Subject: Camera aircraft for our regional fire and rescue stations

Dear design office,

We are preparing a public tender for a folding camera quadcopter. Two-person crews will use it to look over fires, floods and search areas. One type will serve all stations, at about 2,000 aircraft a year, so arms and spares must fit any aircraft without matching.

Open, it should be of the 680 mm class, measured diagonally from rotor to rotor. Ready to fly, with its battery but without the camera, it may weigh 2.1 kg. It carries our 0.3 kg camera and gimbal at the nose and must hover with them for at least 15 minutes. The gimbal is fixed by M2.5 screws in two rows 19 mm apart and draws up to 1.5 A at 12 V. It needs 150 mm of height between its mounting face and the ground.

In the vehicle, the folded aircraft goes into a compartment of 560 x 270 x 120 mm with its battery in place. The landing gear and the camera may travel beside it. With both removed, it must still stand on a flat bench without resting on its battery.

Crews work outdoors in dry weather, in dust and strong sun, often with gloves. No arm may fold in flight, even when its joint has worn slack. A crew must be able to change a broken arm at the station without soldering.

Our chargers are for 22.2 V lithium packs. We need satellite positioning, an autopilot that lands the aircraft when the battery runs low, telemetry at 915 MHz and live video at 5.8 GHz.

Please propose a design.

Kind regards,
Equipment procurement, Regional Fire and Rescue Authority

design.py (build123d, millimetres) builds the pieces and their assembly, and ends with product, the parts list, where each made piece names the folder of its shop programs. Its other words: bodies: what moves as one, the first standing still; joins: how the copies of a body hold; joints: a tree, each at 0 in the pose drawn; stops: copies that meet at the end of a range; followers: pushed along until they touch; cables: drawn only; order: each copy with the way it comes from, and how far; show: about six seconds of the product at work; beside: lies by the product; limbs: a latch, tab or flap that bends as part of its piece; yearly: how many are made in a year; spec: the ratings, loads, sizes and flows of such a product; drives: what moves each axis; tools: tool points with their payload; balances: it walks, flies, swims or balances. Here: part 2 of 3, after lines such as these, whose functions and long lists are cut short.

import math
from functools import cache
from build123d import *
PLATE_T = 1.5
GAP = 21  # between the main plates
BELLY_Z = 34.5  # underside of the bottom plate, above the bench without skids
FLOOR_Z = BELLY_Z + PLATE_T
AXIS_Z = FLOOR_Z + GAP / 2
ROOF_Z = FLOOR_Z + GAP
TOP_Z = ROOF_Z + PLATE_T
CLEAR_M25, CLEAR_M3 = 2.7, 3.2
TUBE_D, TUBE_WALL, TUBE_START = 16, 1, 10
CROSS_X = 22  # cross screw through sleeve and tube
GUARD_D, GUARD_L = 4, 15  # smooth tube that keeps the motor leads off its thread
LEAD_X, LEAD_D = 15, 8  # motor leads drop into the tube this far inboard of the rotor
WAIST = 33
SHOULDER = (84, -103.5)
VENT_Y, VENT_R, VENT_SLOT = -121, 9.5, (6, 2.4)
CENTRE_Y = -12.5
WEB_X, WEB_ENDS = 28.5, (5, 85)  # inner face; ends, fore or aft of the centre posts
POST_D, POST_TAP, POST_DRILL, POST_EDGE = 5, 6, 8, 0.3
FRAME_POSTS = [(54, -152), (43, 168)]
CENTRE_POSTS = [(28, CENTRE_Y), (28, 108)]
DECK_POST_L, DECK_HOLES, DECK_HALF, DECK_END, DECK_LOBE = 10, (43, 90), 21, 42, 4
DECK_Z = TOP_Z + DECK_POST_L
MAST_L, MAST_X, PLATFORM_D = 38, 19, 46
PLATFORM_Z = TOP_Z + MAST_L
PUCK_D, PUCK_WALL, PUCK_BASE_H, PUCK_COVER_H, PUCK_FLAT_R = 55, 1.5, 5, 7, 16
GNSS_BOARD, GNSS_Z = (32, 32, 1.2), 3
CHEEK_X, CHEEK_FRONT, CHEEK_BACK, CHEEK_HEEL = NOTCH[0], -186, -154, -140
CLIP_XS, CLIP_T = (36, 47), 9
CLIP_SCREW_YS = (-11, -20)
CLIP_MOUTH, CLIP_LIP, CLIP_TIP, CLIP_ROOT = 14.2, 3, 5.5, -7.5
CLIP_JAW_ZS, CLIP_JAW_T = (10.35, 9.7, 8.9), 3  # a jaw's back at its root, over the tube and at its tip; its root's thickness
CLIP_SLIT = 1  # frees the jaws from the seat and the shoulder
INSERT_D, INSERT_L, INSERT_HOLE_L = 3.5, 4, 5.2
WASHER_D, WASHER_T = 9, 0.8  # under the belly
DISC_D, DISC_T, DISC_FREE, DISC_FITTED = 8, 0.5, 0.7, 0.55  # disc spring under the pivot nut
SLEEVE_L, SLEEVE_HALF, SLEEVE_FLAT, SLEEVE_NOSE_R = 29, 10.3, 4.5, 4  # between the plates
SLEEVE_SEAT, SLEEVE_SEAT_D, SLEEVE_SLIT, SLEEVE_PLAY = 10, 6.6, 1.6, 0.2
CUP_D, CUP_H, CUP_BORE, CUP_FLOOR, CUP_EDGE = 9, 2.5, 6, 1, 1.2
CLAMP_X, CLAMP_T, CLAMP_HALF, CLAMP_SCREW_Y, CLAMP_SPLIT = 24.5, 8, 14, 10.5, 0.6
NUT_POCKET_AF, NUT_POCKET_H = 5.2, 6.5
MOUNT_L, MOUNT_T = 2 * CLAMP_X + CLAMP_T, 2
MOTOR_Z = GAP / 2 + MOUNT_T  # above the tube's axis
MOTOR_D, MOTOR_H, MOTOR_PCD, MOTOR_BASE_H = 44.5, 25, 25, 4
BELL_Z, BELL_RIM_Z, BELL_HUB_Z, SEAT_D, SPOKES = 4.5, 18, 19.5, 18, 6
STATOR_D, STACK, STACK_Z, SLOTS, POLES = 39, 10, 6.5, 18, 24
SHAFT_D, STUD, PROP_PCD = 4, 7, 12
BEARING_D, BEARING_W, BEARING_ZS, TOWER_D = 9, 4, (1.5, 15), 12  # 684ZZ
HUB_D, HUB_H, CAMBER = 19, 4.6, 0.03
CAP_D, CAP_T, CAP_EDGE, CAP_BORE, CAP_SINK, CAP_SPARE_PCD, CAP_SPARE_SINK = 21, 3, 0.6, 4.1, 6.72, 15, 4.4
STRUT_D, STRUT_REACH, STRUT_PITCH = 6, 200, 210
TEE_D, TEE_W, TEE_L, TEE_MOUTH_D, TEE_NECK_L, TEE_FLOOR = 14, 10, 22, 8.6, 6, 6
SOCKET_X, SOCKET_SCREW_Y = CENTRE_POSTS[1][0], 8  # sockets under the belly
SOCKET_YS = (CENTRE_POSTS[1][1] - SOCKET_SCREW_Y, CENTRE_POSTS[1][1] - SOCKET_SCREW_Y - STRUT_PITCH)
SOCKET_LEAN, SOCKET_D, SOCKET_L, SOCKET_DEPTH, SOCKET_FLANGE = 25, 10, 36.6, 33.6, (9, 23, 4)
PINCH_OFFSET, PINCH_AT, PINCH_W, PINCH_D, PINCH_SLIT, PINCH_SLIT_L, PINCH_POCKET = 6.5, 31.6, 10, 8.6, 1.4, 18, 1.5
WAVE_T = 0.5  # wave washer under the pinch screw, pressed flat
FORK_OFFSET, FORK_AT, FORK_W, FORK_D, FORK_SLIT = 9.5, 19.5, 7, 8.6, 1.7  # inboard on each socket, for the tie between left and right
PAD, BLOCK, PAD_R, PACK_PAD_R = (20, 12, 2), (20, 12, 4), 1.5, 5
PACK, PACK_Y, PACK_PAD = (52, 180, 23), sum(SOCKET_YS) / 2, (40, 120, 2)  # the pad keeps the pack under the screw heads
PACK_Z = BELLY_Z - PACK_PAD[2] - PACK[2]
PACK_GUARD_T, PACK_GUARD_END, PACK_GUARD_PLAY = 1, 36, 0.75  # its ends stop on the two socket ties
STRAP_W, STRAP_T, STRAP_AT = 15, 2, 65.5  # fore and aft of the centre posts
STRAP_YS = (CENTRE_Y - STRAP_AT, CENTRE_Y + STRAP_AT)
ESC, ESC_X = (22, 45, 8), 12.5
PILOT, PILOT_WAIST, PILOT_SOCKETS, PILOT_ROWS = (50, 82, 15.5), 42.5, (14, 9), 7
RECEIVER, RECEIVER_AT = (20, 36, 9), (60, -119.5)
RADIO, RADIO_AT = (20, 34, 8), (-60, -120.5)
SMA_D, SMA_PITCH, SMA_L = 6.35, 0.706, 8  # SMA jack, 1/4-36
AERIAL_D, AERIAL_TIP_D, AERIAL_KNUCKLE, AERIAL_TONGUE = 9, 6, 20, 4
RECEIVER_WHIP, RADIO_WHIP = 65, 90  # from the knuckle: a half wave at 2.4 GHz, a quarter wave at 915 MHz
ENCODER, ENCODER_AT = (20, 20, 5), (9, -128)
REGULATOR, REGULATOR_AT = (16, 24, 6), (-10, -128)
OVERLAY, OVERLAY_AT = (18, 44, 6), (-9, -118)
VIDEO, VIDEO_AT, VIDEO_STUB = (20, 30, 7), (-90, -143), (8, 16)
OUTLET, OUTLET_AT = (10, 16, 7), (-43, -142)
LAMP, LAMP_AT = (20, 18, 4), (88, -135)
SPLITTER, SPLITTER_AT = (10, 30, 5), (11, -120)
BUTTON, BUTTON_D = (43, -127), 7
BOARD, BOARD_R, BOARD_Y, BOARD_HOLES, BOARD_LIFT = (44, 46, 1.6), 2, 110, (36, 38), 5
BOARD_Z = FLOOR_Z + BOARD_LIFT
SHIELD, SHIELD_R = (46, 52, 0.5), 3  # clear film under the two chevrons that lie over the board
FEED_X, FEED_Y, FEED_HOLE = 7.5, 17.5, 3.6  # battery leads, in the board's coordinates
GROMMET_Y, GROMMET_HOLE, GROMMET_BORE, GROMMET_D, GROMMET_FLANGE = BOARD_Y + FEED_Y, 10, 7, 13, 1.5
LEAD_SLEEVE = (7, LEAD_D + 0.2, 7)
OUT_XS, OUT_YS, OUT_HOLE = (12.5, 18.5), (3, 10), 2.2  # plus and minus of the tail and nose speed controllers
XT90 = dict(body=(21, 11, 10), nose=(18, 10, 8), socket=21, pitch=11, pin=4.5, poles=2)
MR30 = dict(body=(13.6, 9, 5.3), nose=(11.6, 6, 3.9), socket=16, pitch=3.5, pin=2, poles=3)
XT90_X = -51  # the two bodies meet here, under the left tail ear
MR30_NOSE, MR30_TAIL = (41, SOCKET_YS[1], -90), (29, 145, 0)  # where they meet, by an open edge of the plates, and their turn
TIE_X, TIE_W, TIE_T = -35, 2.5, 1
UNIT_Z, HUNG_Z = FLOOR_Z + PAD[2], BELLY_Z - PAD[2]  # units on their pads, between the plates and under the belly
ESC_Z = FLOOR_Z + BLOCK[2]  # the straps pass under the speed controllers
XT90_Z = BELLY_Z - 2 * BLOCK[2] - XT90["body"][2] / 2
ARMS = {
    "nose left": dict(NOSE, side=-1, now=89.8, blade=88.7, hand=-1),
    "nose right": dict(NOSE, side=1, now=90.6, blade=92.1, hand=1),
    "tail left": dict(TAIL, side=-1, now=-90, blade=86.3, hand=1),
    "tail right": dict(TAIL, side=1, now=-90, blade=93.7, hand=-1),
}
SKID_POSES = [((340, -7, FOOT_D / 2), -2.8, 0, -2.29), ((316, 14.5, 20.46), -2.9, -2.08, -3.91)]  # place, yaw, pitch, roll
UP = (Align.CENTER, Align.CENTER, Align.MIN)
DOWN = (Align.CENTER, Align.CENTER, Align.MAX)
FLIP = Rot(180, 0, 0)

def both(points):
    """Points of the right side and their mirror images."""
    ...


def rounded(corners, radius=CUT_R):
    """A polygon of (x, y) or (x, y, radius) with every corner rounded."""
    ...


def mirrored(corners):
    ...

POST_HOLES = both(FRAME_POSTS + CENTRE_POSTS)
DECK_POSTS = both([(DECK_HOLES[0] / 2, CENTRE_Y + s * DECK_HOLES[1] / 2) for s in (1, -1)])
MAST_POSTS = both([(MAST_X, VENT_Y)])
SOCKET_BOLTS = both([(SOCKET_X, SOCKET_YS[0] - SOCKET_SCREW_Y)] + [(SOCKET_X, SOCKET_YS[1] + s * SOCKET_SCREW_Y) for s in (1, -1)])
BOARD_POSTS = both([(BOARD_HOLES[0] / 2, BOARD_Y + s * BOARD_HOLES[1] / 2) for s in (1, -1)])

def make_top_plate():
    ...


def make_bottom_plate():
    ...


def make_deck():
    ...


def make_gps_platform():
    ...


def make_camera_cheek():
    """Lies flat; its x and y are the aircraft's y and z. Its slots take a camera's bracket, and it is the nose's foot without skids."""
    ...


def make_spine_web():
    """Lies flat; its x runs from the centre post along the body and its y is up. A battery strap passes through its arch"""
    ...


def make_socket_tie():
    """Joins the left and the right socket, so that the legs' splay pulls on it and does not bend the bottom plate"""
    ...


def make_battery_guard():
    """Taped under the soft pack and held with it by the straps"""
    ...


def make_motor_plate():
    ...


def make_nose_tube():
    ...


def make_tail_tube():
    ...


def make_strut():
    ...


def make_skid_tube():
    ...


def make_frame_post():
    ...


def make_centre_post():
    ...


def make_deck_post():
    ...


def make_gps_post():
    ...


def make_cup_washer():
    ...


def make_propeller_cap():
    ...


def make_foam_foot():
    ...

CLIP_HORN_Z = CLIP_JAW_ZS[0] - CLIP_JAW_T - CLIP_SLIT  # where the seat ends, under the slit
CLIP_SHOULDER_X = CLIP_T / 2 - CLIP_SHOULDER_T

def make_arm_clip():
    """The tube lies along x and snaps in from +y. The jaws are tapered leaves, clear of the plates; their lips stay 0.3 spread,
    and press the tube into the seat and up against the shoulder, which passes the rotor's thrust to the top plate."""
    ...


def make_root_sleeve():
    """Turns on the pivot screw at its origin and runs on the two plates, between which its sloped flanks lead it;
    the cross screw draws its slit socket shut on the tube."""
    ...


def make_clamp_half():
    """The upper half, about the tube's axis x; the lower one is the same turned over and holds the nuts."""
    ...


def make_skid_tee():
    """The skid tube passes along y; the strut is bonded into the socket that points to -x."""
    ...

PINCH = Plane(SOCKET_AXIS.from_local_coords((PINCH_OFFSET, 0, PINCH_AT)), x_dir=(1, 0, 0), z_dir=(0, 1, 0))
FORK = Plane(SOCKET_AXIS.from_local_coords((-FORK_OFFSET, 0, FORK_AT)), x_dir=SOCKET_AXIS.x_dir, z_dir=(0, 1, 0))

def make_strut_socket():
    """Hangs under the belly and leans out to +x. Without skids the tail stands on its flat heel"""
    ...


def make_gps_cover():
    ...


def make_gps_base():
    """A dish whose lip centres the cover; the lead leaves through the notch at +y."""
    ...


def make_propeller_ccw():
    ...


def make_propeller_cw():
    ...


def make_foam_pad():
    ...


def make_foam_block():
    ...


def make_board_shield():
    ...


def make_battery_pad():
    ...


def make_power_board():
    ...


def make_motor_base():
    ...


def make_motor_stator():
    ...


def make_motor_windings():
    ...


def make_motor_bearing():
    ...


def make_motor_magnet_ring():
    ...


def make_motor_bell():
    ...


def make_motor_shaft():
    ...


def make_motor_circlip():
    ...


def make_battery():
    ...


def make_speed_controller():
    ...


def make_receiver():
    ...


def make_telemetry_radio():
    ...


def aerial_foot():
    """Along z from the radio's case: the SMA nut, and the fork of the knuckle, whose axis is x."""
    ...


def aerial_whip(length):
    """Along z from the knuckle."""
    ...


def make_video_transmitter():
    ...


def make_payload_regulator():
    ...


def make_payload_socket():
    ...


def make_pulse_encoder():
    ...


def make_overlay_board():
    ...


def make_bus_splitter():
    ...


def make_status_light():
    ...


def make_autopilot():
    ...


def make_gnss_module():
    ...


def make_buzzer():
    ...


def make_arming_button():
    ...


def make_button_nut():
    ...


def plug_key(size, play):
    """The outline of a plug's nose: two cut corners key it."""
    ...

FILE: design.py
def keyed_plug(kind):
    """The female half: its nose points to -y from the face where the halves meet."""
    with BuildPart() as plug:
        Box(*kind["body"], align=(Align.CENTER, Align.MIN, Align.CENTER))
        fillet(plug.edges().filter_by(Axis.Y), 1.5)
        with BuildSketch(Plane.XZ):
            Polygon(*plug_key(kind["nose"], 0.1), align=None)
            with GridLocations(kind["pitch"], 0, kind["poles"], 1):  # a little under the split pins, which spring
                Circle(kind["pin"] / 2 - 0.02, mode=Mode.SUBTRACT)
        extrude(amount=kind["nose"][1] - 0.1)
    return plug.part


def keyed_socket(kind):
    """The male half: its mouth looks to +y."""
    with BuildPart() as socket:
        Box(kind["body"][0], kind["socket"], kind["body"][2], align=(Align.CENTER, Align.MAX, Align.CENTER))
        fillet(socket.edges().filter_by(Axis.Y), 1.5)
        with BuildSketch(Plane.XZ):
            Polygon(*plug_key(kind["nose"], 0), align=None)
        extrude(amount=kind["nose"][1], mode=Mode.SUBTRACT)
        with BuildSketch(Plane.XZ.offset(kind["nose"][1])):
            with GridLocations(kind["pitch"], 0, kind["poles"], 1):
                Circle(kind["pin"] / 2)
        extrude(amount=1 - kind["nose"][1])
    return socket.part


def make_battery_plug():
    return keyed_plug(XT90)


def make_supply_socket():
    return keyed_socket(XT90)


def make_motor_plug():
    return keyed_plug(MR30)


def make_motor_socket():
    return keyed_socket(MR30)


def band(side, wide, thick):
    """A closed loop about y, round an outline given by the corners of its right side."""
    with BuildPart(mode=Mode.PRIVATE) as loop:
        with BuildSketch(Plane.XZ) as section:
            add(rounded(side + mirrored(side), 0.2))
            inside = section.sketch
            offset(amount=thick)
            add(inside, mode=Mode.SUBTRACT)
        extrude(amount=wide / 2, both=True)
    return loop.part


def make_battery_strap():
    """Straight across the floor, round the plate's edges and under the guard."""
    return band([(PACK[0] / 2, PACK_Z - PACK_GUARD_T), (WAIST, BELLY_Z), (WAIST, FLOOR_Z)], STRAP_W, STRAP_T)


def make_cable_tie():
    w, _, h = XT90["body"]
    loop = band([(w / 2, 0), (w / 2, PLATE_T + 2 * BLOCK[2] + h)], TIE_W, TIE_T)
    with BuildPart() as tie:
        add(loop)
        Box(4.5, 4.5, 3.5, align=DOWN)
    return tie.part


def make_grommet():
    """The panel lies under z = 0."""
    with BuildPart() as grommet:
        with Locations((0, 0, GROMMET_FLANGE / 2), (0, 0, -PLATE_T - GROMMET_FLANGE / 2)):
            Cylinder(GROMMET_D / 2, GROMMET_FLANGE)
        fillet(grommet.edges(), 0.4 * GROMMET_FLANGE)
        with Locations((0, 0, -PLATE_T / 2)):
            Cylinder(GROMMET_HOLE / 2, PLATE_T)
        with Locations((0, 0, GROMMET_FLANGE)):
            Cylinder(GROMMET_BORE / 2, PLATE_T + 2 * GROMMET_FLANGE, align=DOWN, mode=Mode.SUBTRACT)
        fillet(grommet.edges().filter_by(GeomType.CIRCLE).filter_by(lambda e: abs(e.radius - GROMMET_BORE / 2) < 0.01), 0.2 * GROMMET_FLANGE)
    return grommet.part


# ======== Standard parts
def key_socket(top, af, depth):
    with BuildPart(mode=Mode.PRIVATE) as key:
        with BuildSketch(Plane.XY.offset(top)):
            RegularPolygon(af / 2, 6, major_radius=False)
        extrude(amount=-depth)
    return key.part


def button_screw(d, length):
    head, high, af = {2.5: (4.7, 1.4, 1.5), 3: (5.7, 1.65, 2)}[d]
    key = key_socket(high, af, 1)
    with BuildPart() as screw:
        with BuildSketch(Plane.XZ):
            with BuildLine():
                Polyline((0.42 * d, high), (0, high), (0, -length), (d / 2 - 0.3, -length), (d / 2, 0.3 - length), (d / 2, 0), (head / 2, 0), (head / 2, 0.25))
                RadiusArc((0.42 * d, high), (head / 2, 0.25), d)
            make_face()
        revolve(axis=Axis.Z)
        add(key, mode=Mode.SUBTRACT)
    return screw.part


def cap_screw(length):
    """M2.5."""
    key = key_socket(2.5, 2, 1.3)
    with BuildPart() as screw:
        Cylinder(2.25, 2.5, align=UP)
        chamfer(screw.edges().group_by(Axis.Z)[-1], 0.2)
        Cylinder(1.25, length, align=DOWN)
        add(key, mode=Mode.SUBTRACT)
    return screw.part


def make_propeller_screw():
    key = key_socket(0, 2, 1.2)
    with BuildPart() as screw:
        with BuildSketch(Plane.XZ):
            Polygon((0, 0), (0, -12), (1.2, -12), (1.5, -11.7), (1.5, 1.5 - CAP_SINK / 2), (CAP_SINK / 2, 0), align=None)
        revolve(axis=Axis.Z)
        add(key, mode=Mode.SUBTRACT)
    return screw.part


def hex_nut(d, lock=True):
    af, hexagon, high = {2.5: (5, 2, 3.8), 3: (5.5, 2.4, 4)}[d]
    with BuildPart() as nut:
        with BuildSketch():
            RegularPolygon(af / 2, 6, major_radius=False)
        extrude(amount=hexagon)
        if lock:
            Cylinder(af / 2 - 0.15, high, align=UP)
            chamfer(nut.edges().group_by(Axis.Z)[-1], 0.35)
        Cylinder(d / 2, high, align=UP, mode=Mode.SUBTRACT)
    return nut.part


def make_pivot_spring():
    with BuildPart() as disc:
        with BuildSketch(Plane.XZ):
            Polygon((DISC_D / 2, 0), (DISC_D / 2, DISC_T), (CLEAR_M3 / 2, DISC_FREE), (CLEAR_M3 / 2, DISC_FREE - DISC_T), align=None)
        revolve(axis=Axis.Z)
    return disc.part


def ring(bore, outside, high, align=UP):
    with BuildPart() as part:
        Cylinder(outside / 2, high, align=align)
        Cylinder(bore / 2, high, align=align, mode=Mode.SUBTRACT)
    return part.part


# ======== Places
def arm_place(arm, heading):
    """An arm's own frame, at a heading given for the right side."""
    x, y = arm["pivot"]
    return Pos(arm["side"] * x, y, AXIS_Z) * Rot(0, 0, heading if arm["side"] > 0 else 180 - heading)


def inboard(arm):
    """The sign of the arm's own y on the side that it folds to."""
    return arm["side"] * math.copysign(1, arm["folded"])


def at(points, z, turn=Rot()):
    return [Pos(x, y, z) * turn for x, y in points]


arms = list(ARMS.values())
ROOTS = [arm_place(arm, arm["now"]) for arm in arms]
MOUNTS = [root * Pos(arm["length"], 0, 0) for root, arm in zip(ROOTS, arms)]
MOTORS = [mount * Pos(0, 0, MOTOR_Z) for mount in MOUNTS]
ROTORS = [Pos(motor.position) * Rot(0, 0, arm["blade"]) for motor, arm in zip(MOTORS, arms)]
CLIPS = [arm_place(arm, arm["open"]) * Pos(x, 0, 0) * Rot(0, 0, 90 - 90 * inboard(arm)) for arm in arms for x in CLIP_XS]
CLIP_SEATS = [clip * Pos(0, y, 0) for clip in CLIPS for y in CLIP_SCREW_YS]
CLAMP_BOLTS = [mount * Pos(x, y, 0) for mount in MOUNTS for x in (-CLAMP_X, CLAMP_X) for y in (-CLAMP_SCREW_Y, CLAMP_SCREW_Y)]
CROSS_BOLTS = [root * Pos(CROSS_X, 0, 0) * Rot(-90 * inboard(arm), 0, 0) for root, arm in zip(ROOTS, arms)]
SOCKETS = [Pos(s * SOCKET_X, y, BELLY_Z) * Rot(0, 0, 90 - 90 * s) for y in SOCKET_YS for s in (1, -1)]
SKIDS = [Pos(*place) * Rot(0, 0, yaw) * Rot(pitch, 0, 0) * Rot(0, roll, 0) for place, yaw, pitch, roll in SKID_POSES]
TEES = [skid * Pos(0, s * STRUT_PITCH / 2, 0) for skid in SKIDS for s in (1, -1)]
ESCS = [(arm["side"] * ESC_X, STRAP_YS[arm["pivot"][1] > 0]) for arm in arms]
PUCK_Z = PLATFORM_Z + PLATE_T + PAD[2]
WEBS = [Plane((s * (WEB_X + PLATE_T / 2), CENTRE_Y, AXIS_Z), x_dir=(0, way, 0), z_dir=(way, 0, 0)).offset(-PLATE_T / 2).location for way in (-1, 1) for s in (1, -1)]
SOCKET_TIES = [Plane((0, y, BELLY_Z + FORK.origin.Z), x_dir=(1, 0, 0), z_dir=(0, 1, 0)).offset(-PLATE_T / 2).location for y in SOCKET_YS]
PIVOT_FEET = [root * FLIP * Pos(0, 0, GAP / 2 + PLATE_T) for root in ROOTS]
XT90_PLACE = Pos(XT90_X, GROMMET_Y, XT90_Z) * Rot(0, 0, 90)
MR30_PLACES = [Pos(arm["side"] * x, y, FLOOR_Z + MR30["body"][0] / 2) * Rot(0, 0, arm["side"] * turn) * Rot(0, 90, 0)
               for arm, (x, y, turn) in zip(arms, 2 * [MR30_NOSE] + 2 * [MR30_TAIL])]
RECEIVER_PLACE, RADIO_PLACE = (Pos(*spot, HUNG_Z) * Rot(0, 180, 0) for spot in (RECEIVER_AT, RADIO_AT))
RECEIVER_JACK, RADIO_JACK = (place * Pos(0, size[1] / 2, size[2] / 2) * Rot(-90, 0, 0) for place, size in ((RECEIVER_PLACE, RECEIVER), (RADIO_PLACE, RADIO)))
LENGTHWISE = Rot(0, 0, 90)
# Each pad's place, and what it carries
FLOOR_PADS = ([(p, "Autopilot-1") for p in at(both([(ESC_X, CENTRE_Y + s * 30) for s in (1, -1)]), FLOOR_Z)]
              + [(Pos(*ENCODER_AT, FLOOR_Z), "Pulse encoder-1"), (Pos(*REGULATOR_AT, FLOOR_Z) * LENGTHWISE, "Payload regulator-1")])
BELLY_PADS = ([(Pos(x, y + s * 9, HUNG_Z), name) for (x, y), name in ((RECEIVER_AT, "Receiver-1"), (RADIO_AT, "Telemetry radio-1")) for s in (1, -1)]
              + [(Pos(*spot, HUNG_Z) * LENGTHWISE, name) for spot, name in (
                  (OVERLAY_AT, "Overlay board-1"), (VIDEO_AT, "Video transmitter-1"), (OUTLET_AT, "Payload socket-1"), (SPLITTER_AT, "Bus splitter-1"))]
              + [(Pos(*LAMP_AT, HUNG_Z), "Status light-1")])
PUCK_PADS = [(Pos(0, VENT_Y + s * 10, PLATFORM_Z + PLATE_T), "GPS base-1") for s in (1, -1)]
PADS = FLOOR_PADS + BELLY_PADS + PUCK_PADS
BLOCKS = (at([(x, y + s * (STRAP_W + 2 + BLOCK[1]) / 2) for x, y in ESCS for s in (1, -1)], FLOOR_Z)
          + [Pos(XT90_X + XT90["socket"] / 2, GROMMET_Y, BELLY_Z - k * BLOCK[2]) for k in (1, 2)])

if __name__ == "__main__":
    clip, insert, clamp, sleeve = make_arm_clip(), ring(2.5, INSERT_D, INSERT_L, DOWN), make_clamp_half(), make_root_sleeve()
    screw, long_screw, nut, plain_nut = button_screw(2.5, 6), button_screw(2.5, 10), hex_nut(2.5), hex_nut(2.5, lock=False)
    bolt, board_screw, cross_screw, motor_screw, pivot_screw = button_screw(2.5, 12), button_screw(2.5, 14), button_screw(2.5, 25), button_screw(3, 6), button_screw(3, 35)
    clamp_screw, pinch_screw, prop_screw, pivot_nut, washer = cap_screw(25), cap_screw(12), make_propeller_screw(), hex_nut(3), ring(CLEAR_M3, WASHER_D, WASHER_T)
    disc, wave_washer, cross_guard = make_pivot_spring(), ring(CLEAR_M25, 6, WAVE_T), ring(CLEAR_M25, GUARD_D, GUARD_L)
    web, socket_tie, block, grommet, foot_of_aerial = make_spine_web(), make_socket_tie(), make_foam_block(), make_grommet(), aerial_foot()
    motor_plug, motor_socket = make_motor_plug(), make_motor_socket()
    cheek, motor_plate, cup, cap, socket = make_camera_cheek(), make_motor_plate(), make_cup_washer(), make_propeller_cap(), make_strut_socket()
    frame_post, centre_post, deck_post, gps_post = make_frame_post(), make_centre_post(), make_deck_post(), make_gps_post()
    nose_tube, tail_tube, strut, skid_tube, tee, foot = make_nose_tube(), make_tail_tube(), make_strut(), make_skid_tube(), make_skid_tee(), make_foam_foot()
    base, stator, windings, bearing = make_motor_base(), make_motor_stator(), make_motor_windings(), make_motor_bearing()
    magnets, bell, shaft, circlip = make_motor_magnet_ring(), make_motor_bell(), make_motor_shaft(), make_motor_circlip()
    ccw, cw, pad, esc, strap, spacer = make_propeller_ccw(), make_propeller_cw(), make_foam_pad(), make_speed_controller(), make_battery_strap(), ring(CLEAR_M25, 5, BOARD_LIFT)
    lead_sleeve = ring(*LEAD_SLEEVE, DOWN)
    assembly = Compound(children=[
        Pos(0, 0, BELLY_Z) * make_bottom_plate(),  # Bottom plate-1
        Pos(0, 0, ROOF_Z) * make_top_plate(),  # Top plate-1
        Pos(0, CENTRE_Y, DECK_Z) * make_deck(),  # Deck-1
        Pos(0, VENT_Y, PLATFORM_Z) * make_gps_platform(),  # GPS platform-1
        *[Plane.YZ.offset(s * CHEEK_X - PLATE_T / 2).location * cheek for s in (1, -1)],  # Camera cheek
        *[p * web for p in WEBS],  # Spine web
        *[p * frame_post for p in at(both(FRAME_POSTS), FLOOR_Z)],  # Frame post
        *[p * centre_post for p in at(both(CENTRE_POSTS), FLOOR_Z)],  # Centre post
        *[p * deck_post for p in at(DECK_POSTS, TOP_Z)],  # Deck post
        *[p * gps_post for p in at(MAST_POSTS, TOP_Z)],  # GPS post
        *[p * clip for p in CLIPS],  # Arm clip
        *[p * turn * Pos(0, 0, GAP / 2) * insert for turn in (Rot(), FLIP) for p in CLIP_SEATS],  # Clip insert
        *[p * turn * Pos(0, 0, GAP / 2 + PLATE_T) * screw for turn in (Rot(), FLIP) for p in CLIP_SEATS],  # Clip screw
        *[p * screw for p in at(POST_HOLES, TOP_Z) + at(POST_HOLES[:6], BELLY_Z, FLIP)],  # Post screw
        *[p * screw for p in at(DECK_POSTS + MAST_POSTS, ROOF_Z, FLIP) + at(DECK_POSTS, DECK_Z + PLATE_T) + at(MAST_POSTS, PLATFORM_Z + PLATE_T)],  # Deck screw
        *[p * socket for p in SOCKETS],  # Strut socket
        *[p * bolt for p in at(SOCKET_BOLTS, BELLY_Z - SOCKET_FLANGE[2], FLIP)],  # Socket screw
        *[p * long_screw for p in at(POST_HOLES[6:], BELLY_Z - SOCKET_FLANGE[2], FLIP)],  # Socket post screw
        *[p * nut for p in at(SOCKET_BOLTS, FLOOR_Z, Rot(0, 0, 90))],  # Socket nut
        *[p * PINCH.offset(PINCH_W / 2 + WAVE_T).location * pinch_screw for p in SOCKETS],  # Pinch screw
        *[p * PINCH.offset(PINCH_W / 2).location * wave_washer for p in SOCKETS],  # Pinch washer
        *[p * PINCH.offset(PINCH_POCKET - PINCH_W / 2).location * FLIP * plain_nut for p in SOCKETS],  # Pinch nut
        *[p * socket_tie for p in SOCKET_TIES],  # Socket tie
        *[p * FORK.offset(FORK_W / 2).location * bolt for p in SOCKETS],  # Tie screw
        *[p * FORK.offset(-FORK_W / 2).location * FLIP * nut for p in SOCKETS],  # Tie nut
        *[p * sleeve for p in ROOTS],  # Root sleeve
        *[p * nose_tube for p in ROOTS[:2]],  # Nose tube
        *[p * tail_tube for p in ROOTS[2:]],  # Tail tube
        *[p * Pos(0, 0, -GUARD_L / 2) * cross_guard for p in CROSS_BOLTS],  # Cross guard
        *[p * Pos(0, 0, SLEEVE_SEAT) * cross_screw for p in CROSS_BOLTS],  # Cross screw
        *[p * FLIP * Pos(0, 0, SLEEVE_SEAT) * nut for p in CROSS_BOLTS],  # Cross nut
        *[p * washer for p in PIVOT_FEET],  # Pivot washer
        *[p * Pos(0, 0, WASHER_T) * disc for p in PIVOT_FEET],  # Pivot spring
        *[p * Pos(0, 0, GAP / 2 + PLATE_T) * cup for p in ROOTS],  # Cup washer
        *[p * Pos(0, 0, GAP / 2 + PLATE_T + CUP_FLOOR) * pivot_screw for p in ROOTS],  # Pivot screw
        *[p * Pos(0, 0, WASHER_T + DISC_FITTED) * pivot_nut for p in PIVOT_FEET],  # Pivot nut
        *[p * Pos(x, 0, 0) * turn * clamp for p in MOUNTS for turn in (Rot(), FLIP) for x in (-CLAMP_X, CLAMP_X)],  # Clamp half
        *[p * Pos(0, 0, GAP / 2) * motor_plate for p in MOUNTS],  # Motor plate
        *[p * Pos(0, 0, MOTOR_Z) * clamp_screw for p in CLAMP_BOLTS],  # Clamp screw
        *[p * FLIP * Pos(0, 0, GAP / 2 - NUT_POCKET_H) * nut for p in CLAMP_BOLTS],  # Clamp nut
        *[p * Rot(0, 0, 45 + 90 * k) * Pos(MOTOR_PCD / 2, 0, -MOUNT_T) * FLIP * motor_screw for p in MOTORS for k in range(4)],  # Motor screw
        *[p * Pos(-LEAD_X, 0, 0) * lead_sleeve for p in MOTORS],  # Lead sleeve
        *[p * base for p in MOTORS],  # Motor base
        *[p * stator for p in MOTORS],  # Motor stator
        *[p * windings for p in MOTORS],  # Motor windings
        *[p * Pos(0, 0, z) * bearing for p in MOTORS for z in BEARING_ZS],  # Motor bearing
        *[p * magnets for p in ROTORS],  # Motor magnet ring
        *[p * bell for p in ROTORS],  # Motor bell
        *[p * shaft for p in ROTORS],  # Motor shaft
        *[p * circlip for p in ROTORS],  # Motor circlip
        *[p * Pos(0, 0, MOTOR_H) * ccw for p, arm in zip(ROTORS, arms) if arm["hand"] > 0],  # Propeller CCW
        *[p * Pos(0, 0, MOTOR_H) * cw for p, arm in zip(ROTORS, arms) if arm["hand"] < 0],  # Propeller CW
        *[p * Pos(0, 0, MOTOR_H + HUB_H) * cap for p in ROTORS],  # Propeller cap
        *[p * Pos(s * PROP_PCD / 2, 0, MOTOR_H + HUB_H + CAP_T) * prop_screw for p in ROTORS for s in (1, -1)],  # Propeller screw
        Pos(0, VENT_Y, PUCK_Z) * make_gps_base(),  # GPS base-1
        Pos(0, VENT_Y, PUCK_Z + GNSS_Z) * make_gnss_module(),  # GNSS module-1
        Pos(0, VENT_Y, PUCK_Z + PUCK_BASE_H) * make_gps_cover(),  # GPS cover-1
        *[p * pad for p, _ in PADS],  # Foam pad
        *[p * block for p in BLOCKS],  # Foam block
        *[p * esc for p in at(ESCS, ESC_Z)],  # Speed controller
        *[p * motor_socket for p in MR30_PLACES],  # Motor socket
        *[p * motor_plug for p in MR30_PLACES],  # Motor plug
        Pos(0, CENTRE_Y, UNIT_Z) * make_autopilot(),  # Autopilot-1
        RECEIVER_PLACE * make_receiver(),  # Receiver-1
        RECEIVER_JACK * foot_of_aerial,  # Control aerial foot-1
        RECEIVER_JACK * Pos(0, 0, AERIAL_KNUCKLE) * aerial_whip(RECEIVER_WHIP),  # Control aerial whip-1
        RADIO_PLACE * make_telemetry_radio(),  # Telemetry radio-1
        RADIO_JACK * foot_of_aerial,  # Telemetry aerial foot-1
        RADIO_JACK * Pos(0, 0, AERIAL_KNUCKLE) * aerial_whip(RADIO_WHIP),  # Telemetry aerial whip-1
        Pos(*ENCODER_AT, UNIT_Z) * make_pulse_encoder(),  # Pulse encoder-1
        Pos(*REGULATOR_AT, UNIT_Z) * make_payload_regulator(),  # Payload regulator-1
        Pos(*OUTLET_AT, HUNG_Z) * FLIP * make_payload_socket(),  # Payload socket-1
        Pos(*OVERLAY_AT, HUNG_Z) * FLIP * make_overlay_board(),  # Overlay board-1
        Pos(*VIDEO_AT, HUNG_Z) * FLIP * make_video_transmitter(),  # Video transmitter-1
        Pos(*LAMP_AT, HUNG_Z) * FLIP * make_status_light(),  # Status light-1
        Pos(*SPLITTER_AT, HUNG_Z) * FLIP * make_bus_splitter(),  # Bus splitter-1
        Pos(0, VENT_Y, ROOF_Z) * make_buzzer(),  # Buzzer-1
        Pos(*BUTTON, BELLY_Z) * FLIP * make_arming_button(),  # Arming button-1
        Pos(*BUTTON, BELLY_Z) * FLIP * make_button_nut(),  # Button nut-1
        Pos(0, BOARD_Y, BOARD_Z) * make_power_board(),  # Power board-1
        *[p * spacer for p in at(BOARD_POSTS, FLOOR_Z)],  # Board spacer
        *[p * board_screw for p in at(BOARD_POSTS, BELLY_Z, FLIP)],  # Board screw
        *[p * nut for p in at(BOARD_POSTS, BOARD_Z + BOARD[2])],  # Board nut
        Pos(0, BOARD_Y, ROOF_Z - SHIELD[2]) * make_board_shield(),  # Board shield-1
        *[p * grommet for p in at(both([(FEED_X, GROMMET_Y)]), FLOOR_Z)],  # Grommet
        XT90_PLACE * make_supply_socket(),  # Supply socket-1
        Pos(TIE_X, GROMMET_Y, XT90_Z - XT90["body"][2] / 2) * LENGTHWISE * make_cable_tie(),  # Cable tie-1
        XT90_PLACE * make_battery_plug(),  # Battery plug-1
        Pos(0, PACK_Y, PACK_Z + PACK[2]) * make_battery_pad(),  # Battery pad-1
        Pos(0, PACK_Y, PACK_Z) * make_battery(),  # Battery-1
        Pos(0, PACK_Y, PACK_Z - PACK_GUARD_T) * make_battery_guard(),  # Battery guard-1
        *[Pos(0, y, 0) * strap for y in STRAP_YS],  # Battery strap
        *[p * Rot(0, 0, 90) * skid_tube for p in SKIDS],  # Skid tube
        *[p * tee for p in TEES],  # Skid tee
        *[p * strut for p in TEES],  # Strut
        *[p * Rot(-90 * s, 0, 0) * Pos(0, 0, (STRUT_PITCH + TEE_W) / 2) * foot for p in SKIDS for s in (1, -1)],  # Foam foot
    ])

CARBON, RED, BLACK, ANODISED_RED = "#1e1e1e plastic", "#e0283a plastic", "#161616 plastic", "red anodised"
MOTOR = "brushless outrunner motor 4010, 370 KV, 22 A, shaft 4, open spoked bell"
PUCK = "GPS receiver with patch aerial and compass 5 V 0.3 W, in a 55 mm case"
CONTROL_AERIAL, TELEMETRY_AERIAL = (f"{band_name} whip aerial with a friction knuckle, SMA" for band_name in ("2.4 GHz", "915 MHz"))


def made(folder, material, finish, **more):
    return {"folder": folder, "material": material, "finish": finish, **more}


def unit(name, material, finish, grams, **more):
    return {"bought": name, "material": material, "finish": finish, "grams": grams, **more}


def tapped(d, pitch, holes, z0, z1):
    return [{"male": False, "d": d, "pitch": pitch, "from": [x, y, z0], "to": [x, y, z1]} for x, y in holes]


def post_threads(length):
    ends = [(0, length)] if length < 2 * POST_DRILL else [(0, POST_TAP), (length, length - POST_TAP)]
    return [thread for a, b in ends for thread in tapped(2.5, 0.45, [(0, 0)], a, b)]


def sma_thread(male, start, end):
    return [{"male": male, "d": SMA_D, "pitch": SMA_PITCH, "from": list(start), "to": list(end)}]


def jack_thread(size):
    return sma_thread(True, *[(0, size[1] / 2 + y, size[2] / 2) for y in (0, SMA_L)])


def xyz(place, x=0, y=0, z=0):
    return [round(v, 3) for v in (place * Pos(x, y, z)).position]


def step(names, way, travel):
    return {"put": names, "from": list(way), "travel": travel}


def pointing(place, *way):
    return list((Rot(place.orientation) * Pos(*way)).position)


def copies(piece, *numbers):
    return [f"{piece}-{n}" for n in numbers]


def run(piece, first, last):
    return copies(piece, *range(first, last + 1))


def share(piece, k, each=1):
    """The copies of a piece that belong to the k-th arm."""
    return run(piece, k * each + 1, (k + 1) * each)


LAMINATE, ALUMINIUM = "phenolic laminate", "aluminium 6061-T6"
BASE_HOLES = [xyz(Rot(0, 0, 45 + 90 * k), MOTOR_PCD / 2)[:2] for k in range(4)]
pieces = {
    "Top plate": made("top_plate", LAMINATE, CARBON), "Bottom plate": made("bottom_plate", LAMINATE, CARBON),
    "Deck": made("deck", LAMINATE, CARBON), "GPS platform": made("gps_platform", LAMINATE, CARBON),
    "Camera cheek": made("camera_cheek", LAMINATE, CARBON), "Motor plate": made("motor_plate", LAMINATE, CARBON),
    "Nose tube": made("nose_tube", LAMINATE, CARBON), "Tail tube": made("tail_tube", LAMINATE, CARBON),
    "Spine web": made("spine_web", LAMINATE, CARBON), "Socket tie": made("socket_tie", LAMINATE, CARBON), "Battery guard": made("battery_guard", LAMINATE, CARBON),
    "Frame post": made("frame_post", ALUMINIUM, ANODISED_RED, threads=post_threads(GAP)),
    "Centre post": made("centre_post", "brass C360", "brass", threads=post_threads(GAP)),
    "Deck post": made("deck_post", ALUMINIUM, ANODISED_RED, threads=post_threads(DECK_POST_L)),
    "GPS post": made("gps_post", ALUMINIUM, ANODISED_RED, threads=post_threads(MAST_L)),
    "Cup washer": made("cup_washer", ALUMINIUM, "orange anodised"),
    "Propeller cap": made("propeller_cap", ALUMINIUM, "black anodised"),
    "Arm clip": made("arm_clip", "acetal (POM)", RED),  # UV-stabilised; unlike nylon it keeps its spring when damp
    "Root sleeve": made("root_sleeve", "PA6-GF30", RED),
    "Clamp half": made("clamp_half", "PA6-GF30", RED), "Skid tee": made("skid_tee", "PA6-GF30", BLACK),
    "Strut socket": made("strut_socket", "PA6-GF30", BLACK),
    "Foam foot": made("foam_foot", "foam", "black foam", inside="red foam"),
    "Foam pad": made("foam_pad", "foam", "dark grey foam"), "Foam block": made("foam_block", "foam", "dark grey foam"),
    "Battery pad": made("battery_pad", "rubber EPDM", "black rubber"), "Board shield": made("board_shield", "PC", "clear"),
    "Power board": made("power_board", "FR4", "black"),
    "Strut": unit("carbon fibre tube 6 x 4, cut 194 long, ends chamfered", "carbon fibre", CARBON, 4.7),
    "Skid tube": unit("carbon fibre tube 8 x 6 x 330", "carbon fibre", CARBON, 11),
    **{f"Propeller {hand}": unit(f"carbon fibre propeller 15 x 5.5 inch, {hand}, balanced, bore 4, two holes 12 apart", "carbon fibre", "#262626 plastic", 24) for hand in ("CCW", "CW")},
    "GPS cover": unit(PUCK, "ASA", BLACK, 4), "GPS base": unit(PUCK, "ASA", BLACK, 5), "GNSS module": unit(PUCK, "FR4", "#c8b89a plastic", 16),
    "Motor base": unit(MOTOR, "aluminium 7075", "aluminium", 13, threads=tapped(3, 0.5, BASE_HOLES, 0, MOTOR_BASE_H)),
    "Motor stator": unit(MOTOR, "silicon steel", "steel", 32), "Motor windings": unit(MOTOR, "copper", "copper", 22),
    "Motor bearing": unit(MOTOR, "bearing steel", "steel", 1), "Motor magnet ring": unit(MOTOR, "steel and neodymium", "black paint", 27),
    "Motor bell": unit(MOTOR, "aluminium 7075", "black anodised", 8, threads=tapped(3, 0.5, both([(PROP_PCD / 2, 0)]), MOTOR_H, BELL_HUB_Z)),
    "Motor shaft": unit(MOTOR, "steel", "steel", 3), "Motor circlip": unit(MOTOR, "spring steel", "blackened steel", 0.1),
    "Speed controller": unit("brushless speed controller 30 A, 25.2 V, with low-voltage cut-off, in shrink sleeve", "FR4", BLACK, 25),
    "Autopilot": unit("32-bit autopilot flight controller 5 V 2 W, cased, two gyros, compass, barometer", "ABS", BLACK, 38),
    "Receiver": unit("radio control receiver 2.4 GHz 8 channels 5 V 0.3 W, SMA jack", "ABS", BLACK, 12, threads=jack_thread(RECEIVER)),
    "Control aerial foot": unit(CONTROL_AERIAL, "brass", BLACK, 4, threads=sma_thread(False, (0, 0, 1), (0, 0, SMA_L + 1))),
    "Control aerial whip": unit(CONTROL_AERIAL, "ABS", BLACK, 3),
    "Telemetry aerial foot": unit(TELEMETRY_AERIAL, "brass", BLACK, 4, threads=sma_thread(False, (0, 0, 1), (0, 0, SMA_L + 1))),
    "Telemetry aerial whip": unit(TELEMETRY_AERIAL, "ABS", BLACK, 5),
    "Video transmitter": unit("video transmitter module 5.8 GHz 12 V 2 W, with stub aerial", "FR4", BLACK, 10),
    "Payload regulator": unit("step-down regulator module, 25.2 V in, 12 V 2 A out, in shrink sleeve", "FR4", BLACK, 6),
    "Payload socket": unit("keyed socket JST XH, 4 poles, 3 A, cased", "PA6", BLACK, 2),
    "Pulse encoder": unit("PPM encoder module, 8 channels, 5 V 0.1 W", "FR4", BLACK, 3),
    "Overlay board": unit("on-screen display module 5 V 0.5 W", "FR4", BLACK, 5),
    "Status light": unit("status light and USB module 5 V 0.3 W", "FR4", BLACK, 3),
    "Bus splitter": unit("I2C splitter module for four devices", "FR4", BLACK, 3),
    "Telemetry radio": unit("telemetry radio 915 MHz 5 V 0.5 W, SMA jack", "ABS", BLACK, 14, threads=jack_thread(RADIO)),
    "Buzzer": unit("piezo buzzer 28 mm 5 V", "ABS", BLACK, 4),
    "Arming button": unit("lit push button switch M7, 5 V", "PA6", RED, 3, threads=[{**tapped(BUTTON_D, 0.75, [(0, 0)], -PLATE_T, 3)[0], "male": True}]),
    "Button nut": unit("panel nut M7 x 0.75", "brass", "nickel", 0.7, threads=tapped(BUTTON_D, 0.75, [(0, 0)], 0, 2)),
    # Only a flat pack clears the floor when the skids are off. It is charged outside the aircraft; its balance lead is left off
    "Battery": unit("lithium polymer flight battery 6S 22.2 V 3.3 Ah 35C, flat pack, 180 x 52 x 23 at most", "lithium polymer", BLACK, 490),
    "Battery plug": unit("XT90 plug, female, 90 A", "PA6", "yellow plastic", 8), "Supply socket": unit("XT90 socket, male, 90 A", "PA6", "yellow plastic", 7),
    "Motor plug": unit("MR30 plug, female, 3 poles, 30 A", "PA6", BLACK, 1.3), "Motor socket": unit("MR30 socket, male, 3 poles, 30 A", "PA6", BLACK, 1.4),
    "Battery strap": unit("hook-and-loop strap 15 x 250, 2 thick", "fabric", "black fabric", 4),
    "Pivot washer": unit("large washer ISO7093 M3, 9 x 0.8", "steel", "zinc steel", 0.35),
    "Pivot spring": unit("disc spring 8 x 3.2 x 0.5, 330 N", "stainless spring steel", "stainless steel", 0.17, flexible=True),

    "Cross guard": unit("round spacer M2.5 x 15, bore 2.7, outside 4, nylon", "PA6", "white plastic", 0.1),
    "Lead sleeve": unit("silicone sleeving 7 x 8.2, cut 7 long", "silicone", "black rubber", 0.1),
    "Grommet": unit("open rubber grommet for a 10 mm hole in a 1.5 mm panel, bore 7, flange 13", "rubber", "black rubber", 0.45),
    "Cable tie": unit("cable tie 2.5 x 150", "PA6", BLACK, 0.2),
    "Board spacer": unit("nylon spacer M2.5 x 5", "PA6", "white plastic", 0.1),
    # Screws without a lock nut or wave washer, and the button's nut, go in with thread lock
    "Clip insert": {"bought": "INSERT M2.5x4"}, "Pivot nut": {"bought": "ISO10511 M3"},
    "Pivot screw": {"bought": "ISO7380 M3x35", "finish": "blackened steel"}, "Motor screw": {"bought": "ISO7380 M3x6", "finish": "stainless steel"},
    "Propeller screw": {"bought": "ISO10642 M3x12", "finish": "blackened steel"}, "Clamp screw": {"bought": "ISO4762 M2.5x25", "finish": "blackened steel"},
    "Socket post screw": {"bought": "ISO7380 M2.5x10"}, "Board screw": {"bought": "ISO7380 M2.5x14"}, "Cross screw": {"bought": "ISO7380 M2.5x25"},
    # 0.12 N m in the plain nut gives 240 N; the pinched strut then holds about 150 N, and a skid weighs 0.3 N
    "Pinch screw": {"bought": "ISO4762 M2.5x12"}, "Pinch washer": {"bought": "DIN137 M2.5"}, "Pinch nut": {"bought": "ISO4032 M2.5"},
    **{f"{use} screw": {"bought": "ISO7380 M2.5x6", "finish": "#6b655c steel"} for use in ("Clip", "Post", "Deck")},
    **{f"{use} screw": {"bought": "ISO7380 M2.5x12"} for use in ("Socket", "Tie")},
    **{f"{use} nut": unit("nylon-insert lock nut DIN 985 M2.5, 3.8 high", "steel", "zinc steel", 0.35, threads=tapped(2.5, 0.45, [(0, 0)], 0, 3.8))
       for use in ("Socket", "Tie", "Cross", "Clamp", "Board")},
}

TUBES = ["Nose tube-1", "Nose tube-2", "Tail tube-1", "Tail tube-2"]
PROPS = ["Propeller CW-1", "Propeller CCW-1", "Propeller CCW-2", "Propeller CW-2"]
NOSE_PARK = 90.78  # heading at which a nose arm's outer clamp meets the tail tube
UPWARD, DOWNWARD = [0, 0, 1], [0, 0, -1]
bodies, joints, stops, drives, joins, limbs, followers, arm_steps = {"body": ["Bottom plate-1"]}, [], [], [], [], [], [], []
OPEN = {f"{name} fold": round(abs(arm["open"] - arm["now"]), 1) for name, arm in ARMS.items()}
NOSE_OPEN, TAIL_OPEN = ({f: angle for f, angle in OPEN.items() if f.startswith(end)} for end in ("nose", "tail"))
NOSE_ASIDE = {"nose left rotor": -125, "nose right rotor": -125}  # the nose blades are turned backwards, out of the tail blades' way
for k, (name, arm) in enumerate(ARMS.items()):
    n, nose, fold, rotor = k + 1, k < 2, f"{name} fold", f"{name} rotor"
    fixed = copies("Motor base", n) + copies("Motor stator", n) + copies("Motor windings", n) + share("Motor bearing", k, 2)
    turning = [f"Motor {part}-{n}" for part in ("magnet ring", "bell", "shaft", "circlip")]
    halves, clips = share("Clamp half", k, 4), share("Arm clip", k, 2)
    bodies[f"{name} arm"] = [TUBES[k], f"Root sleeve-{n}", f"Cross guard-{n}", f"Cross screw-{n}", f"Cross nut-{n}", f"Motor plate-{n}", f"Lead sleeve-{n}", *halves, *fixed,
                             *share("Clamp screw", k, 4), *share("Clamp nut", k, 4), *share("Motor screw", k, 4)]
    bodies[rotor] = [*turning, PROPS[k], f"Propeller cap-{n}", *share("Propeller screw", k, 2)]
    parked = round(arm["now"] - NOSE_PARK, 2) if nose else 0
    # Folded, the disc spring's friction holds the arm's weight, also when the aircraft is carried on its side.
    # Open, the motor's reaction presses the arm into its two clips
    joints.append({"name": fold, "type": "hinge", "on": "body", "moves": f"{name} arm", "at": xyz(ROOTS[k]), "axis": [0, 0, -inboard(arm)], "range": [parked, OPEN[fold]],
                   "holds_by": ["Bottom plate-1", f"Root sleeve-{n}"], **({} if nose else {"after": {**NOSE_OPEN, **NOSE_ASIDE}})})
    joints.append({"name": rotor, "type": "hinge", "on": f"{name} arm", "moves": rotor, "at": xyz(MOTORS[k]), "axis": [0, 0, arm["hand"]], "after": OPEN})
    stops += [{"joint": fold, "at": OPEN[fold], "between": [TUBES[k], clips[1]]},
              {"joint": fold, "at": parked, "between": [halves[1], TUBES[k + 2]] if nose else [f"Motor plate-{n}", "Top plate-1"]}]
    # 370 rpm/V gives 0.026 N m an ampere: 14 A continuous, 22 A at most; with its propeller it reaches 6500 rpm and lifts about 18 N
    drives.append({"joint": rotor, "by": [f"Motor base-{n}", f"Motor bell-{n}"], "rated": 0.35, "peak": 0.55, "speed": 39000, "brake": False})
    for c, clip_name in enumerate(clips, 2 * k):
        for jaw, s in (("upper", 1), ("lower", -1)):
            limb, (low, high) = f"clip {c + 1} {jaw} jaw", sorted((s * (CLIP_HORN_Z + CLIP_SLIT / 5), s * GAP / 2))
            edge = CLIP_SHOULDER_X - CLIP_SLIT / 2 if s > 0 else CLIP_T
            limbs.append({"name": limb, "of": clip_name, "box": [[-CLIP_T, CLIP_ROOT, low], [edge, TUBE_D, high]],
                          "at": xyz(CLIPS[c], 0, CLIP_ROOT, s * (CLIP_JAW_ZS[0] - CLIP_JAW_T / 2)), "axis": pointing(CLIPS[c], s, 0, 0), "range": [0, 5.2]})
            followers.append({"joint": limb, "between": [limb, TUBES[k]], "toward": -1})
    along, across = pointing(ROOTS[k], 1, 0, 0), pointing(ROOTS[k], 0, inboard(arm), 0)
    arm_steps += [
        {"group": f"{name} drive", "steps": [
            {"put": [f"Motor plate-{n}"]}, {"put": [f"Lead sleeve-{n}"], "from": DOWNWARD, "travel": 10},
            {"put": fixed + turning, "from": UPWARD, "travel": 20}, {"put": share("Motor screw", k, 4), "from": DOWNWARD, "travel": 15}]},
        {"group": f"{name} arm", "steps": [
            {"put": [TUBES[k]]}, step([f"Cross guard-{n}"], across, 20), step(halves[:2], UPWARD, 20), step(halves[2:], DOWNWARD, 20),
            step([f"@{name} drive"], UPWARD, 20), step(share("Clamp screw", k, 4), UPWARD, 45), step(share("Clamp nut", k, 4), DOWNWARD, 15),
            step([f"Root sleeve-{n}"], [-v for v in along], 30), step([f"Cross screw-{n}"], across, 35), step([f"Cross nut-{n}"], [-v for v in across], 15)]}]

AERIALS = {"Control aerial": RECEIVER_JACK, "Telemetry aerial": RADIO_JACK}
for name, jack in AERIALS.items():
    bodies[name.lower()] = [f"{name} whip-1"]
    joints.append({"name": name.lower(), "type": "hinge", "on": "body", "moves": name.lower(), "at": xyz(jack, 0, 0, AERIAL_KNUCKLE), "axis": [-1, 0, 0], "range": [0, 90],
                   "holds_by": [f"{name} foot-1", f"{name} whip-1"], "lifted": True})

joins += [[f"Clip insert-{16 * end + 2 * c + i}", f"Arm clip-{c + 1}", "press"] for end in (0, 1) for c in range(8) for i in (1, 2)]
for k, (_, carried) in enumerate(PADS, 1):  # pads and blocks are sticky on both faces
    joins += [[f"Foam pad-{k}", "GPS platform-1" if carried == "GPS base-1" else "Bottom plate-1", "glue"], [carried, f"Foam pad-{k}", "glue"]]
joins += [[f"Foam block-{k + 1}", held, "glue"] for k in range(8) for held in ("Bottom plate-1", f"Speed controller-{k // 2 + 1}")]
joins += [["Foam block-9", "Bottom plate-1", "glue"], ["Foam block-10", "Foam block-9", "glue"], ["Supply socket-1", "Foam block-10", "glue"]]
joins += [[held, "Top plate-1", "glue"] for held in ("Buzzer-1", "Board shield-1")]
joins += [["Battery pad-1", "Bottom plate-1", "glue"], ["Battery guard-1", "Battery-1", "glue"]]
UPRIGHTS = run("Camera cheek", 1, 2) + run("Spine web", 1, 4)
joins += [[upright, plate, how] for upright in UPRIGHTS for plate, how in (("Bottom plate-1", "glue"), ("Top plate-1", "press"))]
# The plugs' sprung pins grip, and they are pulled by hand
joins += [["Battery plug-1", "Supply socket-1", "press"]] + [[f"Motor plug-{n}", f"Motor socket-{n}", "press"] for n in range(1, 5)]
joins += [[f"Motor socket-{n}", "Bottom plate-1", "glue"] for n in range(1, 5)]
joins += [[f"Battery strap-{n}", held, "tie"] for n in (1, 2) for held in ("Battery guard-1", "Bottom plate-1")]  # closed by hook and loop
joins += [["Cable tie-1", held, "tie"] for held in ("Supply socket-1", "Bottom plate-1")]
joins += [[f"Lead sleeve-{n}", f"Motor plate-{n}", "press"] for n in range(1, 5)]
for n in range(1, 5):
    skid_name = f"Skid tube-{(n + 1) // 2}"
    joins += [[f"Skid tee-{n}", skid_name, "glue"], [f"Strut-{n}", f"Skid tee-{n}", "glue"], [f"Foam foot-{n}", skid_name, "press"]]

# Leads have no steps of their own. The body's are laid and soldered before the roof goes on. A motor's are fed past the cross guard and through
# the sleeve as its arm is built, and get their plug on the bench. The GPS lead is plugged in through the hatch before the deck covers it
PAD_NAMES = run("Foam pad", 1, len(PADS))
HUNG = list(dict.fromkeys(carried for _, carried in BELLY_PADS))
order = [{"put": ["Bottom plate-1"]}, step(run("Grommet", 1, 2), DOWNWARD, 6), step(["Arming button-1"], UPWARD, 30), step(["Button nut-1"], DOWNWARD, 15),
         step(PAD_NAMES[len(FLOOR_PADS):-len(PUCK_PADS)] + ["Battery pad-1", "Foam block-9"], DOWNWARD, 15), step(["Foam block-10"], DOWNWARD, 15),
         step(HUNG + ["Supply socket-1"], DOWNWARD, 20), {"put": ["Cable tie-1"], "in_place": "threaded"}]
for c in range(8):
    order += [{"group": f"clip {c + 1}", "steps": [{"put": [f"Arm clip-{c + 1}"]}, step(share("Clip insert", c, 2), UPWARD, 10), step(share("Clip insert", c + 8, 2), DOWNWARD, 10)]},
              step([f"@clip {c + 1}"], UPWARD, 30)]
order += [step(run("Clip screw", 17, 32), DOWNWARD, 15), step(run("Frame post", 1, 4) + run("Centre post", 1, 4), UPWARD, 30), step(run("Post screw", 9, 14), DOWNWARD, 15)]
for k, place in enumerate(SOCKETS):
    head, tail = pointing(place, 0, 1, 0), pointing(place, 0, -1, 0)
    order += [{"group": f"socket {k + 1}", "steps": [
        {"put": [f"Strut socket-{k + 1}"]}, step([f"Pinch washer-{k + 1}"], head, 10), step([f"Pinch screw-{k + 1}"], head, 20), step([f"Pinch nut-{k + 1}"], tail, 15)]},
        step([f"@socket {k + 1}"], DOWNWARD, 20)]
order += [step(run("Socket screw", 1, 6) + run("Socket post screw", 1, 2), DOWNWARD, 35), step(run("Socket nut", 1, 6), UPWARD, 25), step(run("Socket tie", 1, 2), DOWNWARD, 20)]
for k, place in enumerate(SOCKETS):
    order += [step([f"Tie screw-{k + 1}"], pointing(place, 0, 1, 0), 15), step([f"Tie nut-{k + 1}"], pointing(place, 0, -1, 0), 10)]
order += [
    step(run("Board screw", 1, 4), DOWNWARD, 35), step(run("Board spacer", 1, 4), UPWARD, 25), step(["Power board-1"], UPWARD, 25), step(run("Board nut", 1, 4), UPWARD, 25),
    step(PAD_NAMES[:len(FLOOR_PADS)] + run("Foam block", 1, 8), UPWARD, 25),
    step(run("Speed controller", 1, 4) + run("Motor socket", 1, 4) + ["Autopilot-1", "Pulse encoder-1", "Payload regulator-1"], UPWARD, 25),
    step(run("Spine web", 1, 4), UPWARD, 25), {"put": run("Camera cheek", 1, 2), "path": [[0, 0, 2], [0, -30, 0]]},
    {"group": "roof", "steps": [{"put": ["Top plate-1"]}, step(run("Deck post", 1, 4) + run("GPS post", 1, 2), UPWARD, 15), step(run("Deck screw", 1, 6), DOWNWARD, 15),
                                step(["Buzzer-1", "Board shield-1"], DOWNWARD, 15)]},
    step(["@roof"], UPWARD, 30), step(run("Clip screw", 1, 16) + run("Post screw", 1, 8), UPWARD, 15), *arm_steps]
for k in (2, 3, 0, 1):  # the tail arms lie inside and go in first; each is plugged in as it is offered up, and comes out again with one screw and one plug
    order += [step([f"Motor plug-{k + 1}"], pointing(MR30_PLACES[k], 0, 1, 0), 65), step([f"@{list(ARMS)[k]} arm"], [arms[k]["side"], 0, 0], 110),
              step([f"Cup washer-{k + 1}"], UPWARD, 10), step([f"Pivot screw-{k + 1}"], UPWARD, 40), *[step([f"Pivot {part}-{k + 1}"], DOWNWARD, 15) for part in ("washer", "spring", "nut")]]
order += [
    step(["GPS platform-1"], UPWARD, 30), step(run("Deck screw", 11, 12), UPWARD, 15), step(PAD_NAMES[-len(PUCK_PADS):], UPWARD, 10),
    step(["GPS base-1", "GNSS module-1", "GPS cover-1"], UPWARD, 20), step(["Deck-1"], UPWARD, 30), step(run("Deck screw", 7, 10), UPWARD, 15),
    *[step([f"{name} foot-1", f"{name} whip-1"], [0, 1, 0], 12) for name in AERIALS],
    *[step([PROPS[k]], UPWARD, 30) for k in range(4)], step(run("Propeller cap", 1, 4), UPWARD, 15), step(run("Propeller screw", 1, 8), UPWARD, 20),
    {"group": "pack", "steps": [{"put": ["Battery-1"]}, step(["Battery guard-1"], DOWNWARD, 10)]}, step(["@pack"], DOWNWARD, 30),
    {"put": run("Battery strap", 1, 2), "in_place": "threaded"}, step(["Battery plug-1"], [-1, 0, 0], 15)]
for k, place in enumerate(SKIDS):
    ends = [(2 * k + 1, 1), (2 * k + 2, -1)]
    order += [{"group": f"skid {k + 1}", "steps": [
        {"put": [f"Skid tube-{k + 1}"]}, *[step([f"Skid tee-{n}"], pointing(place, 0, s, 0), 70) for n, s in ends],
        step(share("Strut", k, 2), pointing(place, -1, 0, 0), 25), *[step([f"Foam foot-{n}"], pointing(place, 0, s, 0), 60) for n, s in ends]]},
        step([f"@skid {k + 1}"], UPWARD, 40)]


# Rails
#   22.2 V, 9 A in hover, 4 x 22 A + 2 A = 90 A at full throttle: battery (115 A), XT90, two 10 AWG leads, power board (shunts, read to 109 A),
#     16 AWG pairs to four 30 A speed controllers. It has no fuse, which would drop the aircraft. The autopilot lands on low voltage,
#     and the speed controllers cut off below that.
#   5 V, 0.8 A used of 2 A: a 3 A fuse, the board's step-down converter, and the six-core lead (with the current and voltage signals) to the autopilot.
#   12 V, 2 A for camera, gimbal and video: a 2 A fuse of its own, the board's outlet, a 24 AWG pair, the payload regulator, and the payload socket.
# Each motor: three 18 AWG phases from its speed controller, through a keyed MR30 plug, round a slack loop at the pivot and along the arm tube; no brake or encoder.
# Each speed controller: a pulse lead from the autopilot. GPS with compass, telemetry radio and overlay board: one lead each, power and data.
# The payload socket has 12 V, ground, the gimbal's tilt pulse from the autopilot, and video, which goes with 12 V through the overlay board to the transmitter.
# The receiver reaches the autopilot through the pulse encoder, the status light through the bus splitter. The buzzer has two wires, the lit button three.
# The arming button inhibits the autopilot's four motor outputs; the XT90 isolates everything.
def laid(d, body, *corners):
    """A cable's way on one body: from corner to corner, taking each in a bend of three diameters' radius."""
    points = [Vector(corner) for corner in corners]
    ways = [(b - a).normalized() for a, b in zip(points, points[1:])]
    through = [(points[0], ways[0])]
    for corner, before, after in zip(points[1:], ways, ways[1:]):
        half, radius, across = math.radians(before.get_angle(after)) / 2, 3 * d, (before + after).normalized()
        reach, bulge = radius * math.tan(half), radius / math.cos(half) - radius
        middle = [(corner + (after - before).normalized() * bulge, across)] if half > 0.5 else []
        through += [(corner - before * reach, before), *middle, (corner + after * reach, after)] if reach > 0.5 else [(corner, across)]
    return [[body, [round(v, 2) for v in point], [round(v, 3) for v in way]] for point, way in through + [(points[-1], ways[-1])]]


def lead(d, colour, *corners, on_the_arm=()):
    """A cable on the body. If it starts on an arm, it hangs in a free loop between the two."""
    return {"d": d, "finish": f"{colour} rubber", "through": [*on_the_arm, *laid(d, "body", *corners)]}


def into_pilot(lane, row, way=1):
    """Along a lane over the autopilot's case, heading aft or forward, and down into a socket of that row."""
    y = CENTRE_Y + row * PILOT_SOCKETS[1]
    return [(lane, CENTRE_Y - way * (PILOT[1] / 2 + 6), OVER_PILOT), (lane, y, OVER_PILOT), (lane, y, PILOT_PLUG_Z)]


def up_and_aft(x, y, z, lane):
    """Up through one of the belly's two windows at the nose, then aft past the buzzer."""
    return [(x, y, z), (x, y, ROOF_Z - 4), (lane, SHOULDER[1], ROOF_Z - 4)]


def beside_pilot(side, z):
    """Forward inside the webs, and between the autopilot's waist and the centre post."""
    wide, narrow = side * (WEB_X - 1.7), side * (PILOT_WAIST / 2 + 2.25)
    return [(x, CENTRE_Y + y, z) for x, y in ((wide, 50), (wide, 22), (narrow, 3.5), (narrow, -3.5), (wide, -22), (wide, -43))]


ESC_TOP, BOARD_TOP, OVER_PILOT, PILOT_PLUG_Z = ESC_Z + ESC[2], BOARD_Z + BOARD[2], ROOF_Z - 1.4, UNIT_Z + PILOT[2] - 3
FEED_D, BRANCH_D, PHASE_D, PHASE_PITCH = 5.5, 2.6, 2.2, 2.3
PLUS, MINUS, SIGNAL = "#4a1010", "black", "#2c2c2c"
cables = []
for k, (name, arm) in enumerate(ARMS.items()):
    root, s, (ex, ey), joint = ROOTS[k], arm["side"], ESCS[k], MR30_PLACES[k]
    nose, drop, out = k < 2, arm["length"] - LEAD_X, math.copysign(1, ey)
    way = inboard(arm) if nose else -inboard(arm)  # the side of the pivot on which the leads pass
    window = way * (SLEEVE_NOSE_R + 1.15)
    for i, (y, z) in zip((-1, 0, 1), ((3.4, -3.6), (4.2, 3.5), (1.8, 4.2))):
        t, pole = i * PHASE_PITCH, -i * MR30["pitch"]
        in_arm = [(drop, way * -t, MOTOR_Z + STACK_Z - 1.6), (drop, way * -t, 0), (50, way * -t, 0), (CROSS_X + 5, way * y, z), (CROSS_X - 4, way * y, z), (8, window, t)]
        plug, socket = (xyz(joint, pole, end) for end in (MR30["body"][1], -MR30["socket"]))
        if nose:
            in_arm += [(-4.6, window, t), (-4.6, window + way * 7.5, t)]
            loop = [(s * 57, plug[1] - 8, plug[2]), (s * 57, *plug[1:])]
            last = [(ex + 4 * i * s, *socket[1:]), (ex + 4 * i * s, ey - ESC[1] / 2, ESC_Z + ESC[2] / 2)]
        else:
            in_arm += [(-1, window, t)]
            loop = [(plug[0] + s * 7.5, plug[1] + 7.5, plug[2]), (plug[0], plug[1] + 7.5, plug[2])]
            last = [(socket[0], 125, socket[2]), (s * 23.7, 117, socket[2]), (s * 23.7, 86, socket[2]), (ex + (3 - 3 * i) * s, ey + ESC[1] / 2, ESC_Z + ESC[2] / 2 + i)]
        cables += [lead(PHASE_D, "black", *loop, plug, on_the_arm=laid(PHASE_D, f"{name} arm", *[xyz(root, *p) for p in in_arm])), lead(PHASE_D, "black", socket, *last)]
    for x, colour, z in ((OUT_XS[0], PLUS, ESC_TOP + 5.4), (OUT_XS[1], MINUS, ESC_TOP + 2.6)):
        y, high = BOARD_Y + OUT_YS[nose], ESC_TOP + (6.8 if nose else 4)
        start = [(s * x, y, BOARD_TOP), (s * x, y, high), (s * x, 80 if nose else ey + 16, high)]
        last = [*beside_pilot(s, z), (s * x, ey + 8, z), (s * x, ey + 2, ESC_TOP)] if nose else [(s * x, ey + 8, ESC_TOP)]
        cables.append(lead(BRANCH_D, colour, *start, *last))
    cables.append(lead(1.4, SIGNAL, (s * 4.5, ey - out * 8, ESC_TOP), *into_pilot(s * 2.8, 3 * out, -out)))
